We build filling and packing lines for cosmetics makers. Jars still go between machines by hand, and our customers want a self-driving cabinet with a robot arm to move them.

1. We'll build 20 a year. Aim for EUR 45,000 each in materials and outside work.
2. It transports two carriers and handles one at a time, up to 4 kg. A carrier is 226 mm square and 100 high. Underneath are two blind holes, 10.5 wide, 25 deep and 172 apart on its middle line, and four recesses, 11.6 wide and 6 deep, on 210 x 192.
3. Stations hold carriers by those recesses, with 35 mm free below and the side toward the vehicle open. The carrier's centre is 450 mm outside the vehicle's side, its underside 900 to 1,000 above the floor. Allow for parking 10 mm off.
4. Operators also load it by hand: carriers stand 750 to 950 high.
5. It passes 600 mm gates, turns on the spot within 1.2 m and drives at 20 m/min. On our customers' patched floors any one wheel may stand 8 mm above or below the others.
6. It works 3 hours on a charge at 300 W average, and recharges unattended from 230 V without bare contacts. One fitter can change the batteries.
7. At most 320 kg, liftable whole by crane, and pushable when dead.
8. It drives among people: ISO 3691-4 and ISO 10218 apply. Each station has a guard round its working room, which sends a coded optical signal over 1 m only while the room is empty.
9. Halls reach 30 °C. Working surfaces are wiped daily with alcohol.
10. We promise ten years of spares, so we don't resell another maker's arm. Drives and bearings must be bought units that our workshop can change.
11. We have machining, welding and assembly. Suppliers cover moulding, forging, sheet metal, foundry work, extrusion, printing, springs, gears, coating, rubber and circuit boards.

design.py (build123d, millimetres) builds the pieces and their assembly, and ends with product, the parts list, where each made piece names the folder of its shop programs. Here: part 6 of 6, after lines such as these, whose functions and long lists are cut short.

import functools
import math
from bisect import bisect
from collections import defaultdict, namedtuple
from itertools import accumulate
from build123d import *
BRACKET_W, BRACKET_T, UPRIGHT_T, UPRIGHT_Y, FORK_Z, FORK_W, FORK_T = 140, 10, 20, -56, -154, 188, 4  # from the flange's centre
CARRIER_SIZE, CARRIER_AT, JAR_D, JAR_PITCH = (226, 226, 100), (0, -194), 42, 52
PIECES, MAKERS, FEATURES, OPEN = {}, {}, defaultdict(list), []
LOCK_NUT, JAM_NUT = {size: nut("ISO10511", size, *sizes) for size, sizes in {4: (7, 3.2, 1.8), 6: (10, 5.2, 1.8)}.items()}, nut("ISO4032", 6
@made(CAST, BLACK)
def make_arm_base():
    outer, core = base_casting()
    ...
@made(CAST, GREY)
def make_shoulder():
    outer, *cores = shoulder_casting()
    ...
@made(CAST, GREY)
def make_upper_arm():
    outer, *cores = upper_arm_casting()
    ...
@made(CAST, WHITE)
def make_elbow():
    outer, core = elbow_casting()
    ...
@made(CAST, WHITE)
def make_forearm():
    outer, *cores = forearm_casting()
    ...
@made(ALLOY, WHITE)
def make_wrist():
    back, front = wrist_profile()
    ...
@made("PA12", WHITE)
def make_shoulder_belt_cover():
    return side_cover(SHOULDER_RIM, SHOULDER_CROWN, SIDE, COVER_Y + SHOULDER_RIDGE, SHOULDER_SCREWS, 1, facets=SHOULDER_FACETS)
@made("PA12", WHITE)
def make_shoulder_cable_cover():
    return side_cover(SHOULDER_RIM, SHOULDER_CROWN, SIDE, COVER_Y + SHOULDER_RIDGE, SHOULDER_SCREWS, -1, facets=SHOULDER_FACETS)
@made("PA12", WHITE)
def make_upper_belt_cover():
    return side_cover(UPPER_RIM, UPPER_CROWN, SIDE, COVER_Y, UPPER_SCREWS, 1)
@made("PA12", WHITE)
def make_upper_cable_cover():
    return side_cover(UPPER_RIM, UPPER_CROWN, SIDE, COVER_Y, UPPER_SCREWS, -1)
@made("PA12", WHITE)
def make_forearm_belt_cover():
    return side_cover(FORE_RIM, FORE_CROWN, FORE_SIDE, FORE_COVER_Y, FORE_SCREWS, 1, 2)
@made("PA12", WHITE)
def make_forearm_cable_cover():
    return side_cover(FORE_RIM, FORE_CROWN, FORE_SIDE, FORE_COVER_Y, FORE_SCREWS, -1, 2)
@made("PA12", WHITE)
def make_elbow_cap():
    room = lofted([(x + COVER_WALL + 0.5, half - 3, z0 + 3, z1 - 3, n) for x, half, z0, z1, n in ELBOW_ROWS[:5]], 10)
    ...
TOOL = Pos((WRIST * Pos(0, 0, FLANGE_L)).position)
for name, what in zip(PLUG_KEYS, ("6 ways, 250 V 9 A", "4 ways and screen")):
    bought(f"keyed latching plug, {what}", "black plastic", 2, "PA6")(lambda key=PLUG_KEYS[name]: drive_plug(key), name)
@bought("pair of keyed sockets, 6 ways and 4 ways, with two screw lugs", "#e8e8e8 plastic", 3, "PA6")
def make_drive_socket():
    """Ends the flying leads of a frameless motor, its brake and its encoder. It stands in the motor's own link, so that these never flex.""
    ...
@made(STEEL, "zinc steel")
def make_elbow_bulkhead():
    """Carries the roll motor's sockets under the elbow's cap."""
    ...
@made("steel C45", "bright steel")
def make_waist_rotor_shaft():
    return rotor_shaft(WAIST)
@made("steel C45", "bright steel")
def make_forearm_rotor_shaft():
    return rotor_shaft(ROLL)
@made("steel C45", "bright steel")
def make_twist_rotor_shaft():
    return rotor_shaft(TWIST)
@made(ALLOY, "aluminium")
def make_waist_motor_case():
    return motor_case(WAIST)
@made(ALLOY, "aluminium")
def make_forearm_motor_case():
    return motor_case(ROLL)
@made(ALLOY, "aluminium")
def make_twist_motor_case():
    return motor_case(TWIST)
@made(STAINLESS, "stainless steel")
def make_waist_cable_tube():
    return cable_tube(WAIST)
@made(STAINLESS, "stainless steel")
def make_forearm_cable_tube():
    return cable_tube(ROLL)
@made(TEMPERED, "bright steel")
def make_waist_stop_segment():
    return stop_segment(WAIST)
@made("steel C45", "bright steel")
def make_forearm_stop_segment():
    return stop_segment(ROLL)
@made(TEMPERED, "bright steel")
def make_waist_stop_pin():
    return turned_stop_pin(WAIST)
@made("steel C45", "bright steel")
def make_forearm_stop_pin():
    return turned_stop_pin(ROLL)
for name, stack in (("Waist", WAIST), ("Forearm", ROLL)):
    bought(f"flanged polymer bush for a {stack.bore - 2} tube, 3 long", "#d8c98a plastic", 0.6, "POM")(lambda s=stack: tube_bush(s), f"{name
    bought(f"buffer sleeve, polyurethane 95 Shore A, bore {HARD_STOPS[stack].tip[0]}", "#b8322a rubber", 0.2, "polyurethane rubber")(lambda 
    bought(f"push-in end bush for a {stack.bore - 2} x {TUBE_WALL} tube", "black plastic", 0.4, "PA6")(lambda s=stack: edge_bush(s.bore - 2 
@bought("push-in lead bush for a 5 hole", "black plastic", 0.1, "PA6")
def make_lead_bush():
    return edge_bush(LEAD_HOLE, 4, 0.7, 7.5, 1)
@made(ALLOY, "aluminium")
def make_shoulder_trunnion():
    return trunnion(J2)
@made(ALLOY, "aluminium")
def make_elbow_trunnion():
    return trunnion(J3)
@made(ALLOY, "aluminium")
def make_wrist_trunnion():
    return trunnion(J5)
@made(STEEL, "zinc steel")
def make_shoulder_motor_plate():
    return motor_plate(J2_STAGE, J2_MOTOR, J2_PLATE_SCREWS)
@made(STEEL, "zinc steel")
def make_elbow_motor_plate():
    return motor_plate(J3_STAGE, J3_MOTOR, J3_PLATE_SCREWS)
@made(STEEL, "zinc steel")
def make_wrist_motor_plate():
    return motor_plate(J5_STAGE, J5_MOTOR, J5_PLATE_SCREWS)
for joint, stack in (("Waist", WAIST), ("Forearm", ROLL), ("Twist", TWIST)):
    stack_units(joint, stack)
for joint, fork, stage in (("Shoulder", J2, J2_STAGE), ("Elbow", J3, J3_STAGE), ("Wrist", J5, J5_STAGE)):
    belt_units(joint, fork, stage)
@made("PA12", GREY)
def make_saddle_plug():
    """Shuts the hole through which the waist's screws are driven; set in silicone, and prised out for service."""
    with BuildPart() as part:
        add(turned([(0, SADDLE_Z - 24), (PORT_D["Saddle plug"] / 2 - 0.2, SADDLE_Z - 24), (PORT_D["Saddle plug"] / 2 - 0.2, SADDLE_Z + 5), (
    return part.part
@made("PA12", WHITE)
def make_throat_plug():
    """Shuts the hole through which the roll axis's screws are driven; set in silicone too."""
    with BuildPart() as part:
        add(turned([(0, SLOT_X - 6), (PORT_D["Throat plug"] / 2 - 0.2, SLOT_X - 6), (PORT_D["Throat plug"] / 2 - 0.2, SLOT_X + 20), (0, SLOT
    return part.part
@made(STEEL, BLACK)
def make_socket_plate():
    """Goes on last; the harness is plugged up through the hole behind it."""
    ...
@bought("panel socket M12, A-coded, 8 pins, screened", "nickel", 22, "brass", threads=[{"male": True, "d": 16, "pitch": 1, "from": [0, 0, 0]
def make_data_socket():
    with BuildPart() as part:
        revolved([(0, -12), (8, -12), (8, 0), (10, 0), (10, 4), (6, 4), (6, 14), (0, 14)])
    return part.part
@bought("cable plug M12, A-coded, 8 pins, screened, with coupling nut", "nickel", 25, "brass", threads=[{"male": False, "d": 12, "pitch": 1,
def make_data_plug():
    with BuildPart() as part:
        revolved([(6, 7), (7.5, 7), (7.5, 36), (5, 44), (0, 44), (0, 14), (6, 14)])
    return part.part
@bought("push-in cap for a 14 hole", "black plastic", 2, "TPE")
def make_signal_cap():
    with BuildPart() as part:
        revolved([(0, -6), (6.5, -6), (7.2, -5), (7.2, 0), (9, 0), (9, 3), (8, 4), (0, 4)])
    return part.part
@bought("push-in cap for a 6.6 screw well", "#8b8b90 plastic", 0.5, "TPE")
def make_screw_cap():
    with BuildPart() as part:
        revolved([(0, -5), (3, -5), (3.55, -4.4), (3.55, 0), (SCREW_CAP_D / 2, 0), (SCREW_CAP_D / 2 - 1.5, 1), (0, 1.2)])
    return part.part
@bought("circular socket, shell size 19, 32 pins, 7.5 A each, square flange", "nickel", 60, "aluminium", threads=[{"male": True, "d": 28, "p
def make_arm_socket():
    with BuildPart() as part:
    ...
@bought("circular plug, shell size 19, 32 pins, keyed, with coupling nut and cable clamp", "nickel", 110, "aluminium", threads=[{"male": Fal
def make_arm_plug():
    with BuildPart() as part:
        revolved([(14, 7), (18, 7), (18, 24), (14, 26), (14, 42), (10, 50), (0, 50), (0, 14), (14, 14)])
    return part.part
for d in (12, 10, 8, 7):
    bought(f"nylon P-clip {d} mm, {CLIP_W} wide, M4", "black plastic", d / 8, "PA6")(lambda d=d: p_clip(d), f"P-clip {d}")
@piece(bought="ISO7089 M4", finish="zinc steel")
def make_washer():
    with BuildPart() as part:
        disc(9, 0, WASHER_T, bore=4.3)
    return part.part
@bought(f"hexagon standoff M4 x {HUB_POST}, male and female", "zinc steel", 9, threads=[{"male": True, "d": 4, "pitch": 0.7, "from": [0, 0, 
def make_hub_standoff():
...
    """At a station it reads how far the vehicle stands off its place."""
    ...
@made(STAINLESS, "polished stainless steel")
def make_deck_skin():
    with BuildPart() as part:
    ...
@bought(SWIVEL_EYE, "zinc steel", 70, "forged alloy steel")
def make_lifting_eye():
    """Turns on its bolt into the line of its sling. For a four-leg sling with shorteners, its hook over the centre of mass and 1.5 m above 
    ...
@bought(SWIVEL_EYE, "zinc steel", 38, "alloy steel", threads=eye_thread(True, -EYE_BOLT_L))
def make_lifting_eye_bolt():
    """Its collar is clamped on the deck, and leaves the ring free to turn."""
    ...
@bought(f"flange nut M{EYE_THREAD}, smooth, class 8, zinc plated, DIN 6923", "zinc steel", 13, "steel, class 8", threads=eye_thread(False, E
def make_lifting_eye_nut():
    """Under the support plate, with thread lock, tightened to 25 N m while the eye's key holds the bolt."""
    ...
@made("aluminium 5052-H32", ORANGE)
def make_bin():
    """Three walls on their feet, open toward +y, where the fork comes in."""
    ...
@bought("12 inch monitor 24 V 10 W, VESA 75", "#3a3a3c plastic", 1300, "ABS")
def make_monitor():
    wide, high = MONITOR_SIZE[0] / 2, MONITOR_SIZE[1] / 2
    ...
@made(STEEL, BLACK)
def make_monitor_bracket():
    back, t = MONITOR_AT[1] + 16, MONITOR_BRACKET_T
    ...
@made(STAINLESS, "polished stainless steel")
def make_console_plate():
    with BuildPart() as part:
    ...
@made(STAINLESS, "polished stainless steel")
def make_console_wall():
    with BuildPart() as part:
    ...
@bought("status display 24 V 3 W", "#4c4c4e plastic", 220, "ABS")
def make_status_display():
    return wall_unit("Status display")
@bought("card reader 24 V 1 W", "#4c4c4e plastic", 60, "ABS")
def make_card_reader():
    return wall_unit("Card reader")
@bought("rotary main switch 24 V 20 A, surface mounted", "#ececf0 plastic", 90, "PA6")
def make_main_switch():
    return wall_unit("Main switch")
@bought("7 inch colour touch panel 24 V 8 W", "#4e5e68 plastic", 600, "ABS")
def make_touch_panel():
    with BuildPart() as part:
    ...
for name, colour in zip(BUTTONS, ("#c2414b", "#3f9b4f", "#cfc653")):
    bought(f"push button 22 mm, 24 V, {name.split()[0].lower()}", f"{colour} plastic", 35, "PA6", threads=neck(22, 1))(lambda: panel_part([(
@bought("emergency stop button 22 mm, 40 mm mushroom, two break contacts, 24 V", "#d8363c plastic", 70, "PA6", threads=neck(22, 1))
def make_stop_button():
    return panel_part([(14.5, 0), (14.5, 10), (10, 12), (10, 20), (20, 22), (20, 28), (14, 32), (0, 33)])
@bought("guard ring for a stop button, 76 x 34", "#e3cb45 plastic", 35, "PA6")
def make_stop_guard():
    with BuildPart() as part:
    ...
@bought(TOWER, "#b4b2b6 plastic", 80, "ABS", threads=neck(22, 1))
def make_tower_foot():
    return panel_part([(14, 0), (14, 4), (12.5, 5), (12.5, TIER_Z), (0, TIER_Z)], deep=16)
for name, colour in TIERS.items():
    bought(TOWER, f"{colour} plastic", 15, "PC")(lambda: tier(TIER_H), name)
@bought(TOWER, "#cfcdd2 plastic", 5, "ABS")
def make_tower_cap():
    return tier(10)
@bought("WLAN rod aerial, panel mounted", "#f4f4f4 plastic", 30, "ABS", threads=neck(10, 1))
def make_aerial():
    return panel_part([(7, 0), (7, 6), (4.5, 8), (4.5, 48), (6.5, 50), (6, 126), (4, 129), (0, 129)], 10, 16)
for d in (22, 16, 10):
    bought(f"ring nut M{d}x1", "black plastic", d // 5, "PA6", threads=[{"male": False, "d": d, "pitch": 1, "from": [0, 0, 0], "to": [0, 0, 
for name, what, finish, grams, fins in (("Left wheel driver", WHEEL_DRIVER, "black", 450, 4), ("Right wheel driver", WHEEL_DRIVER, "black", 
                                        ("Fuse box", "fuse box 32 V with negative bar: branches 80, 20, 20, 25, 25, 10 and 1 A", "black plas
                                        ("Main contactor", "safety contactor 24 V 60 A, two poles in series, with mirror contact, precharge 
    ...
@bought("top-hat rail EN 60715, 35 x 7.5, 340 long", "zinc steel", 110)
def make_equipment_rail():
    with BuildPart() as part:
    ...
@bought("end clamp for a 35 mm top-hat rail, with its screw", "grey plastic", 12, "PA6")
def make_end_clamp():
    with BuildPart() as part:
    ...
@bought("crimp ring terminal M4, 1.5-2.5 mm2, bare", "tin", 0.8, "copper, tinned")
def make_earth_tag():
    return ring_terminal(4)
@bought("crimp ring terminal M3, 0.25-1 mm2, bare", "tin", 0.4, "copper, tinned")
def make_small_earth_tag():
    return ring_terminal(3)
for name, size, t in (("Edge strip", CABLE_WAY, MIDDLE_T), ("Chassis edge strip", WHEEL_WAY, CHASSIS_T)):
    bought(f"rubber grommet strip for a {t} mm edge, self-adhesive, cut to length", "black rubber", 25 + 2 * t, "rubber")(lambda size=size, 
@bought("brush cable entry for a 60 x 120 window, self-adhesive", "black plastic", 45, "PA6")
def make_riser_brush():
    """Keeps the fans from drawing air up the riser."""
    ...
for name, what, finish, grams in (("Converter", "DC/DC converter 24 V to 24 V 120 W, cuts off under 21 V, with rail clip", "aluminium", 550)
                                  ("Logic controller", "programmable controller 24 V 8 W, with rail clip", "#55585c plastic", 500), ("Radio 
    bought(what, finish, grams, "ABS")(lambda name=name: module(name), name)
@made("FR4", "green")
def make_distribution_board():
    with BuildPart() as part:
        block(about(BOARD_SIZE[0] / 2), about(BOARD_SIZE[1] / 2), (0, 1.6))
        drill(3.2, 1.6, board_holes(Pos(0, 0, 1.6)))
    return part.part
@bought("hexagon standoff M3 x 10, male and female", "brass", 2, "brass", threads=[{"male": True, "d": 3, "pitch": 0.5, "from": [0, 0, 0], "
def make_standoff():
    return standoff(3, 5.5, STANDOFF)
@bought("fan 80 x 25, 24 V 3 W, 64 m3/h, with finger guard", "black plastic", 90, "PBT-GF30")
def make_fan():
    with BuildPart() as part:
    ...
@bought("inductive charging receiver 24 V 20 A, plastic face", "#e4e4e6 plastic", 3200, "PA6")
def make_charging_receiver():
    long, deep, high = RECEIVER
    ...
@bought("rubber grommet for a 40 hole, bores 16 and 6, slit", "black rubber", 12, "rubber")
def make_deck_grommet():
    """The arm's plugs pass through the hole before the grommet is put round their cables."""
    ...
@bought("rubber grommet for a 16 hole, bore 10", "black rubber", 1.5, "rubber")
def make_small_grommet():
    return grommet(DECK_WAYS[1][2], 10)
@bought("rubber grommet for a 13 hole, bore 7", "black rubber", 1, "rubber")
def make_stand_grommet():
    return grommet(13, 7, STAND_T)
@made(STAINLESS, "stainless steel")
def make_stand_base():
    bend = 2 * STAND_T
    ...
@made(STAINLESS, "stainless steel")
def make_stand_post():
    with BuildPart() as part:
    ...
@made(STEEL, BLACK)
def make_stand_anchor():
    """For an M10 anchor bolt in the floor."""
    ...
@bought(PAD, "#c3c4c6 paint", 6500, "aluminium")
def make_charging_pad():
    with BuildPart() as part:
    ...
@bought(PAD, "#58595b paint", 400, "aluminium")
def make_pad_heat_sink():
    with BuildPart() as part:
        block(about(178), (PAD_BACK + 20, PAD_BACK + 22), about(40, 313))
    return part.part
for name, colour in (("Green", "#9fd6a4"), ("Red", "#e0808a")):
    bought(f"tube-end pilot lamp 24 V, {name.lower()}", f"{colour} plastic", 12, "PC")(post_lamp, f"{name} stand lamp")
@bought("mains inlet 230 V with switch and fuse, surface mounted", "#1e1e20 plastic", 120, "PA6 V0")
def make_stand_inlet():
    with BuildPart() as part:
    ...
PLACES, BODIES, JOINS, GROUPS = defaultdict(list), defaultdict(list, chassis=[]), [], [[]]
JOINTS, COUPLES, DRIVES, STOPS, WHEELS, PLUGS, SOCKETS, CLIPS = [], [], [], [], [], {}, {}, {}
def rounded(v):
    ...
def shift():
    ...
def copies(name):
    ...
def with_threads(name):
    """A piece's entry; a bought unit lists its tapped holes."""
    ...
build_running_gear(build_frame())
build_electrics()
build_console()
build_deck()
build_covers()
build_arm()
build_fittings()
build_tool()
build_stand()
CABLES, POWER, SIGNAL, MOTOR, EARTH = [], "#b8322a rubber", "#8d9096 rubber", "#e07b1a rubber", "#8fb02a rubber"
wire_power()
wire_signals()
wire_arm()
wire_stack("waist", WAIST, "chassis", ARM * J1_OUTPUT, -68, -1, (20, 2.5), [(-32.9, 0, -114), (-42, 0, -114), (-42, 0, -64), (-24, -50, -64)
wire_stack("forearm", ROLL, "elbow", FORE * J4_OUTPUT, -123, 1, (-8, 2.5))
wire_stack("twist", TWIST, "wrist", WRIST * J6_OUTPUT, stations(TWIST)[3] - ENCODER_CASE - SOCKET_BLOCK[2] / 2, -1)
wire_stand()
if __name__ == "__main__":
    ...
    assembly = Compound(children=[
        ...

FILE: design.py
        *copies("Console wall"),  # Console wall
        *copies("Status display"),  # Status display
        *copies("Button screw M3x6, nylon patch"),  # Button screw M3x6, nylon patch
        *copies("Card reader"),  # Card reader
        *copies("Main switch"),  # Main switch
        *copies("Console cover"),  # Console cover
        *copies("Console rib"),  # Console rib
        *copies("Console plate"),  # Console plate
        *copies("Touch panel"),  # Touch panel
        *copies("Red button"),  # Red button
        *copies("Green button"),  # Green button
        *copies("Yellow button"),  # Yellow button
        *copies("Stop guard"),  # Stop guard
        *copies("Stop button"),  # Stop button
        *copies("Tower foot"),  # Tower foot
        *copies("Green tier"),  # Green tier
        *copies("Amber tier"),  # Amber tier
        *copies("Red tier"),  # Red tier
        *copies("Tower cap"),  # Tower cap
        *copies("Aerial"),  # Aerial
        *copies("Ring nut M22"),  # Ring nut M22
        *copies("Ring nut M10"),  # Ring nut M10
        *copies("Support plate"),  # Support plate
        *copies("Sunk screw M8x30, nylon patch"),  # Sunk screw M8x30, nylon patch
        *copies("Dowel 6x20"),  # Dowel 6x20
        *copies("Deck skin"),  # Deck skin
        *copies("Lifting eye bolt"),  # Lifting eye bolt
        *copies("Lifting eye"),  # Lifting eye
        *copies("Lifting eye nut"),  # Lifting eye nut
        *copies("Deck grommet"),  # Deck grommet
        *copies("Small grommet"),  # Small grommet
        *copies("Door catch"),  # Door catch
        *copies("Door magnet"),  # Door magnet
        *copies("Button screw M3x8, nylon patch"),  # Button screw M3x8, nylon patch
        *copies("Recess wall"),  # Recess wall
        *copies("Toe band"),  # Toe band
        *copies("Toe lid"),  # Toe lid
        *copies("Scanner plate"),  # Scanner plate
        *copies("Scanner"),  # Scanner
        *copies("Scanner window"),  # Scanner window
        *copies("Scanner display"),  # Scanner display
        *copies("Light strip"),  # Light strip
        *copies("End bumper"),  # End bumper
        *copies("Button screw M5x12, nylon patch"),  # Button screw M5x12, nylon patch
        *copies("Lower end cover"),  # Lower end cover
        *copies("Soffit"),  # Soffit
        *copies("Air duct"),  # Air duct
        *copies("Side skirt"),  # Side skirt
        *copies("Side bumper"),  # Side bumper
        *copies("Lower panel"),  # Lower panel
        *copies("Charging panel"),  # Charging panel
        *copies("Guard receiver"),  # Guard receiver
        *copies("Battery door"),  # Battery door
        *copies("Door grip"),  # Door grip
        *copies("Hatch panel"),  # Hatch panel
        *copies("Hatch catch"),  # Hatch catch
        *copies("Hatch magnet"),  # Hatch magnet
        *copies("Service socket"),  # Service socket
        *copies("Hatch"),  # Hatch
        *copies("Small cable clip"),  # Small cable clip
        *copies("Middle panel"),  # Middle panel
        *copies("Upper panel"),  # Upper panel
        *copies("Middle end cover"),  # Middle end cover
        *copies("Upper end cover"),  # Upper end cover
        *copies("Arm base"),  # Arm base
        *copies("Cap screw M8x30, nylon patch"),  # Cap screw M8x30, nylon patch
        *copies("Waist reducer housing"),  # Waist reducer housing
        *copies("Waist reducer output"),  # Waist reducer output
        *copies("Waist reducer input"),  # Waist reducer input
        *copies("Waist rotor shaft"),  # Waist rotor shaft
        *copies("Cap screw M3x8, nylon patch"),  # Cap screw M3x8, nylon patch
        *copies("Waist rotor"),  # Waist rotor
        *copies("Set screw M3x4, nylon patch"),  # Set screw M3x4, nylon patch
        *copies("Waist motor case"),  # Waist motor case
        *copies("Lead bush"),  # Lead bush
        *copies("Waist stator"),  # Waist stator
        *copies("Small earth tag"),  # Small earth tag
        *copies("Waist tail bearing inner ring"),  # Waist tail bearing inner ring
        *copies("Waist tail bearing outer ring"),  # Waist tail bearing outer ring
        *copies("Waist brake"),  # Waist brake
        *copies("Waist brake disc"),  # Waist brake disc
        *copies("Waist encoder reader"),  # Waist encoder reader
        *copies("Waist encoder ring"),  # Waist encoder ring
        *copies("Cap screw M3x30, nylon patch"),  # Cap screw M3x30, nylon patch
        *copies("Waist tube bush"),  # Waist tube bush
        *copies("Waist stop segment"),  # Waist stop segment
        *copies("Sunk screw M4x25, nylon patch"),  # Sunk screw M4x25, nylon patch
        *copies("Cap screw M4x20, nylon patch"),  # Cap screw M4x20, nylon patch
        *copies("Shoulder"),  # Shoulder
        *copies("Dowel 3x8"),  # Dowel 3x8
        *copies("Waist cable tube"),  # Waist cable tube
        *copies("Waist edge bush"),  # Waist edge bush
        *copies("Waist stop pin"),  # Waist stop pin
        *copies("Waist stop sleeve"),  # Waist stop sleeve
        *copies("Cap screw M4x14, nylon patch"),  # Cap screw M4x14, nylon patch
        *copies("Saddle plug"),  # Saddle plug
        *copies("Upper arm"),  # Upper arm
        *copies("Shoulder reducer housing"),  # Shoulder reducer housing
        *copies("Shoulder reducer output"),  # Shoulder reducer output
        *copies("Shoulder reducer input"),  # Shoulder reducer input
        *copies("Cap screw M4x12, nylon patch"),  # Cap screw M4x12, nylon patch
        *copies("Shoulder trunnion"),  # Shoulder trunnion
        *copies("Shoulder bearing inner ring"),  # Shoulder bearing inner ring
        *copies("Shoulder bearing outer ring"),  # Shoulder bearing outer ring
        *copies("Shoulder liner"),  # Shoulder liner
        *copies("Cap screw M3x10, nylon patch"),  # Cap screw M3x10, nylon patch
        *copies("Shoulder motor"),  # Shoulder motor
        *copies("Shoulder motor shaft"),  # Shoulder motor shaft
        *copies("Shoulder motor plate"),  # Shoulder motor plate
        *copies("Shoulder motor pulley"),  # Shoulder motor pulley
        *copies("Set screw M4x6, nylon patch"),  # Set screw M4x6, nylon patch
        *copies("Shoulder reducer pulley"),  # Shoulder reducer pulley
        *copies("Shoulder belt"),  # Shoulder belt
        *copies("Motor plug"),  # Motor plug
        *copies("Encoder plug"),  # Encoder plug
        *copies("Elbow"),  # Elbow
        *copies("Elbow reducer housing"),  # Elbow reducer housing
        *copies("Elbow reducer output"),  # Elbow reducer output
        *copies("Elbow reducer input"),  # Elbow reducer input
        *copies("Cap screw M3x14, nylon patch"),  # Cap screw M3x14, nylon patch
        *copies("Elbow trunnion"),  # Elbow trunnion
        *copies("Elbow bearing inner ring"),  # Elbow bearing inner ring
        *copies("Elbow bearing outer ring"),  # Elbow bearing outer ring
        *copies("Elbow liner"),  # Elbow liner
        *copies("Elbow motor"),  # Elbow motor
        *copies("Elbow motor shaft"),  # Elbow motor shaft
        *copies("Elbow motor plate"),  # Elbow motor plate
        *copies("Elbow motor pulley"),  # Elbow motor pulley
        *copies("Elbow reducer pulley"),  # Elbow reducer pulley
        *copies("Elbow belt"),  # Elbow belt
        *copies("Forearm reducer housing"),  # Forearm reducer housing
        *copies("Forearm reducer output"),  # Forearm reducer output
        *copies("Forearm reducer input"),  # Forearm reducer input
        *copies("Forearm rotor shaft"),  # Forearm rotor shaft
        *copies("Forearm rotor"),  # Forearm rotor
        *copies("Forearm motor case"),  # Forearm motor case
        *copies("Forearm stator"),  # Forearm stator
        *copies("Forearm tail bearing inner ring"),  # Forearm tail bearing inner ring
        *copies("Forearm tail bearing outer ring"),  # Forearm tail bearing outer ring
        *copies("Forearm brake"),  # Forearm brake
        *copies("Forearm brake disc"),  # Forearm brake disc
        *copies("Forearm encoder reader"),  # Forearm encoder reader
        *copies("Forearm encoder ring"),  # Forearm encoder ring
        *copies("Cap screw M3x25, nylon patch"),  # Cap screw M3x25, nylon patch
        *copies("Forearm tube bush"),  # Forearm tube bush
        *copies("Forearm stop segment"),  # Forearm stop segment
        *copies("Sunk screw M3x16, nylon patch"),  # Sunk screw M3x16, nylon patch
        *copies("Cap screw M3x12, nylon patch"),  # Cap screw M3x12, nylon patch
        *copies("Forearm"),  # Forearm
        *copies("Forearm cable tube"),  # Forearm cable tube
        *copies("Forearm edge bush"),  # Forearm edge bush
        *copies("Forearm stop pin"),  # Forearm stop pin
        *copies("Forearm stop sleeve"),  # Forearm stop sleeve
        *copies("Throat plug"),  # Throat plug
        *copies("Wrist"),  # Wrist
        *copies("Wrist reducer housing"),  # Wrist reducer housing
        *copies("Wrist reducer output"),  # Wrist reducer output
        *copies("Wrist reducer input"),  # Wrist reducer input
        *copies("Wrist trunnion"),  # Wrist trunnion
        *copies("Wrist bearing inner ring"),  # Wrist bearing inner ring
        *copies("Wrist bearing outer ring"),  # Wrist bearing outer ring
        *copies("Wrist liner"),  # Wrist liner
        *copies("Wrist motor"),  # Wrist motor
        *copies("Wrist motor shaft"),  # Wrist motor shaft
        *copies("Wrist motor plate"),  # Wrist motor plate
        *copies("Wrist motor pulley"),  # Wrist motor pulley

        *copies("Wrist reducer pulley"),  # Wrist reducer pulley
        *copies("Wrist belt"),  # Wrist belt
        *copies("Twist reducer housing"),  # Twist reducer housing
        *copies("Twist reducer output"),  # Twist reducer output
        *copies("Twist reducer input"),  # Twist reducer input
        *copies("Twist rotor shaft"),  # Twist rotor shaft
        *copies("Twist rotor"),  # Twist rotor
        *copies("Twist motor case"),  # Twist motor case
        *copies("Twist stator"),  # Twist stator
        *copies("Twist tail bearing inner ring"),  # Twist tail bearing inner ring
        *copies("Twist tail bearing outer ring"),  # Twist tail bearing outer ring
        *copies("Twist brake"),  # Twist brake
        *copies("Twist brake disc"),  # Twist brake disc
        *copies("Twist encoder reader"),  # Twist encoder reader
        *copies("Twist encoder ring"),  # Twist encoder ring
        *copies("Drive socket"),  # Drive socket
        *copies("Cable tie"),  # Cable tie
        *copies("Tool flange"),  # Tool flange
        *copies("P-clip 12"),  # P-clip 12
        *copies("Washer"),  # Washer
        *copies("P-clip 10"),  # P-clip 10
        *copies("Hub standoff"),  # Hub standoff
        *copies("P-clip 8"),  # P-clip 8
        *copies("P-clip 7"),  # P-clip 7
        *copies("Elbow bulkhead"),  # Elbow bulkhead
        *copies("Cap screw M3x5, nylon patch"),  # Cap screw M3x5, nylon patch
        *copies("Socket plate"),  # Socket plate
        *copies("Lock nut M4"),  # Lock nut M4
        *copies("Arm socket"),  # Arm socket
        *copies("Data socket"),  # Data socket
        *copies("Arm plug"),  # Arm plug
        *copies("Data plug"),  # Data plug
        *copies("Set screw M5x5, nylon patch"),  # Set screw M5x5, nylon patch
        *copies("Signal cap"),  # Signal cap
        *copies("Shoulder belt cover"),  # Shoulder belt cover
        *copies("Shoulder cable cover"),  # Shoulder cable cover
        *copies("Upper belt cover"),  # Upper belt cover
        *copies("Upper cable cover"),  # Upper cable cover
        *copies("Forearm belt cover"),  # Forearm belt cover
        *copies("Forearm cable cover"),  # Forearm cable cover
        *copies("Screw cap"),  # Screw cap
        *copies("Elbow cap"),  # Elbow cap
        *copies("Monitor bracket"),  # Monitor bracket
        *copies("Monitor"),  # Monitor
        *copies("Button screw M4x12, nylon patch"),  # Button screw M4x12, nylon patch
        *copies("Bin"),  # Bin
        *copies("Rest post"),  # Rest post
        *copies("Sunk screw M3x10, nylon patch"),  # Sunk screw M3x10, nylon patch
        *copies("Tool upright"),  # Tool upright
        *copies("Upright end"),  # Upright end
        *copies("Tool head"),  # Tool head
        *copies("Dowel 5x14"),  # Dowel 5x14
        *copies("Sunk screw M4x16, nylon patch"),  # Sunk screw M4x16, nylon patch
        *copies("Fork plate"),  # Fork plate
        *copies("Sunk screw M4x10, nylon patch"),  # Sunk screw M4x10, nylon patch
        *copies("Fork pin"),  # Fork pin
        *copies("Sunk screw M3x8, nylon patch"),  # Sunk screw M3x8, nylon patch
        *copies("Cap screw M5x16, nylon patch"),  # Cap screw M5x16, nylon patch
        *copies("Carrier"),  # Carrier
        *copies("Jar"),  # Jar
        *copies("Stand base"),  # Stand base
        *copies("Stand post"),  # Stand post
        *copies("Stand grommet"),  # Stand grommet
        *copies("Stand anchor"),  # Stand anchor
        *copies("Stand inlet"),  # Stand inlet
        *copies("Charging pad"),  # Charging pad
        *copies("Pad heat sink"),  # Pad heat sink
        *copies("Button screw M5x35, nylon patch"),  # Button screw M5x35, nylon patch
        *copies("Red stand lamp"),  # Red stand lamp
        *copies("Green stand lamp"),  # Green stand lamp
    ])

    product = {
        "name": "Mobile manipulator: self-driving cabinet with a six-axis arm",
        "yearly": 20,
        "pieces": {name: with_threads(name) for name in PIECES if PLACES[name]},
        "bodies": dict(BODIES),
        "joins": JOINS,
        "joints": JOINTS,
        "couples": COUPLES,
        "drives": DRIVES,
        "stops": STOPS,
        "rolls": {"along": [1, 0, 0], "wheels": WHEELS},
        "tools": [{"on": "Fork plate-1", "at": rounded((TOOL * Pos(*CARRIER_AT, FORK_Z + CARRIER_SIZE[2] / 2)).position), "payload_kg": 4}],  # in the carrier's middle
        "carries": [{"on": ["Fork plate-1"], "newtons": 40}],
        # Battery rail: two 12 V 80 Ah blocks in series through the pack's own 100 A fuse, then the drawer's plug, to the fuse box; minus passes the monitor's shunt, which tells
        #   the logic controller the charge. The 24 V floats against the frame. The charging receiver and the service socket feed it through 25 A each.
        # Drive rail: 24 V, out to the contactor and back to the box's branch fuses. Each wheel driver (20 A fuse, 30 A peak) feeds its gearmotor, brake and encoder by two cables.
        #   The computer commands both and reads their encoders over CANopen; that cable also keeps their logic alive.
        # Arm rail: 230 V from the inverter (80 A fuse, ahead of the contactor; switched on by the control rail). The controller holds its draw to 1200 W on average (57 A from
        #   the batteries) and 2800 W for a second (133 A), and shares that among the axes; arm and wheels never run together. Both earths go to screws of their own on the frame.
        #   The 32-pin plug carries 18 phases, 12 brake wires, earth and screen; the M12 plug the encoder bus, which also brings the three thermistors' readings.
        #   With a carrier on the fork the axes are held to half speed, the fork rises at 0.5 m/s at most, and the waist brakes with 67 N m at most. Over the last 25 degrees
        #   before their hard stops, waist and roll axis are held to 60 degrees a second. The controller's safe speed and position limits watch all of this.
        #   Earth: the plug's earth pin goes to a stud on the socket plate, and on by a core of each motor cable to the servos' frames and to a screw on each frameless motor's case.
        #   These are bolted on bare faces to base, shoulder, upper arm, elbow, forearm and wrist; nothing live lies beyond the wrist.
        # Control rail: 24 V 5 A, from a 10 A fuse through the main switch and the converter, which cuts off before the batteries are flat, to the distribution board. That has
        #   a fused outlet each for the computer (monitor, status display, card reader, floor reader), the safety controller (scanners, guard receiver), the logic controller
        #   (buttons, tower, strips), the radio switch (touch panel, aerials), the two fans and the inverter's remote switch.
        # Stop circuit, on two channels. Driving: the arm is folded over the deck with its torque off. A scanner makes the safety controller ramp the wheels down and take their
        #   torque off, and they go on when its field is clear.
        #   At a station: the scanners don't see the flanks, so the arm has torque only while the guard receiver gets the code of the station's guard, a fence or scanner that
        #   closes in both flanks and the arm's whole reach, and sends only while that room is empty. If the code fails, or an end field is entered, the arm is ramped down
        #   and its torque taken off. That stop is latched: a clear field doesn't restart the arm, only the reset button and after it the guard's own reset, outside the room.
        #   The bumper (four lengths in series) stops wheels and arm alike, and is latched too. So is the stop button, a stop of category 1: all axes are ramped down within
        #   0.5 s; then it drops the contactor, whose coil and mirror contact are wired to the safety controller, and opens the arm controller's own drive contactors.
        #   All brakes close by their springs. The release button opens those of the arm, one chosen axis at a time, while it is held; the two knobs behind the hatch open
        #   those of the wheels, and a brake test at each start finds a knob that was left pulled.
        # Stand: 230 V 3 A from its fused inlet to the pad, which lights the two lamps; the inlet's earth goes to a screw of its own on the base.
        "cables": CABLES,
        "order": GROUPS[0],
        "show": shift(),
        "spec": {"grams": 270500, "volts": 24, "watts": 300, "run_hours": 3},
    }
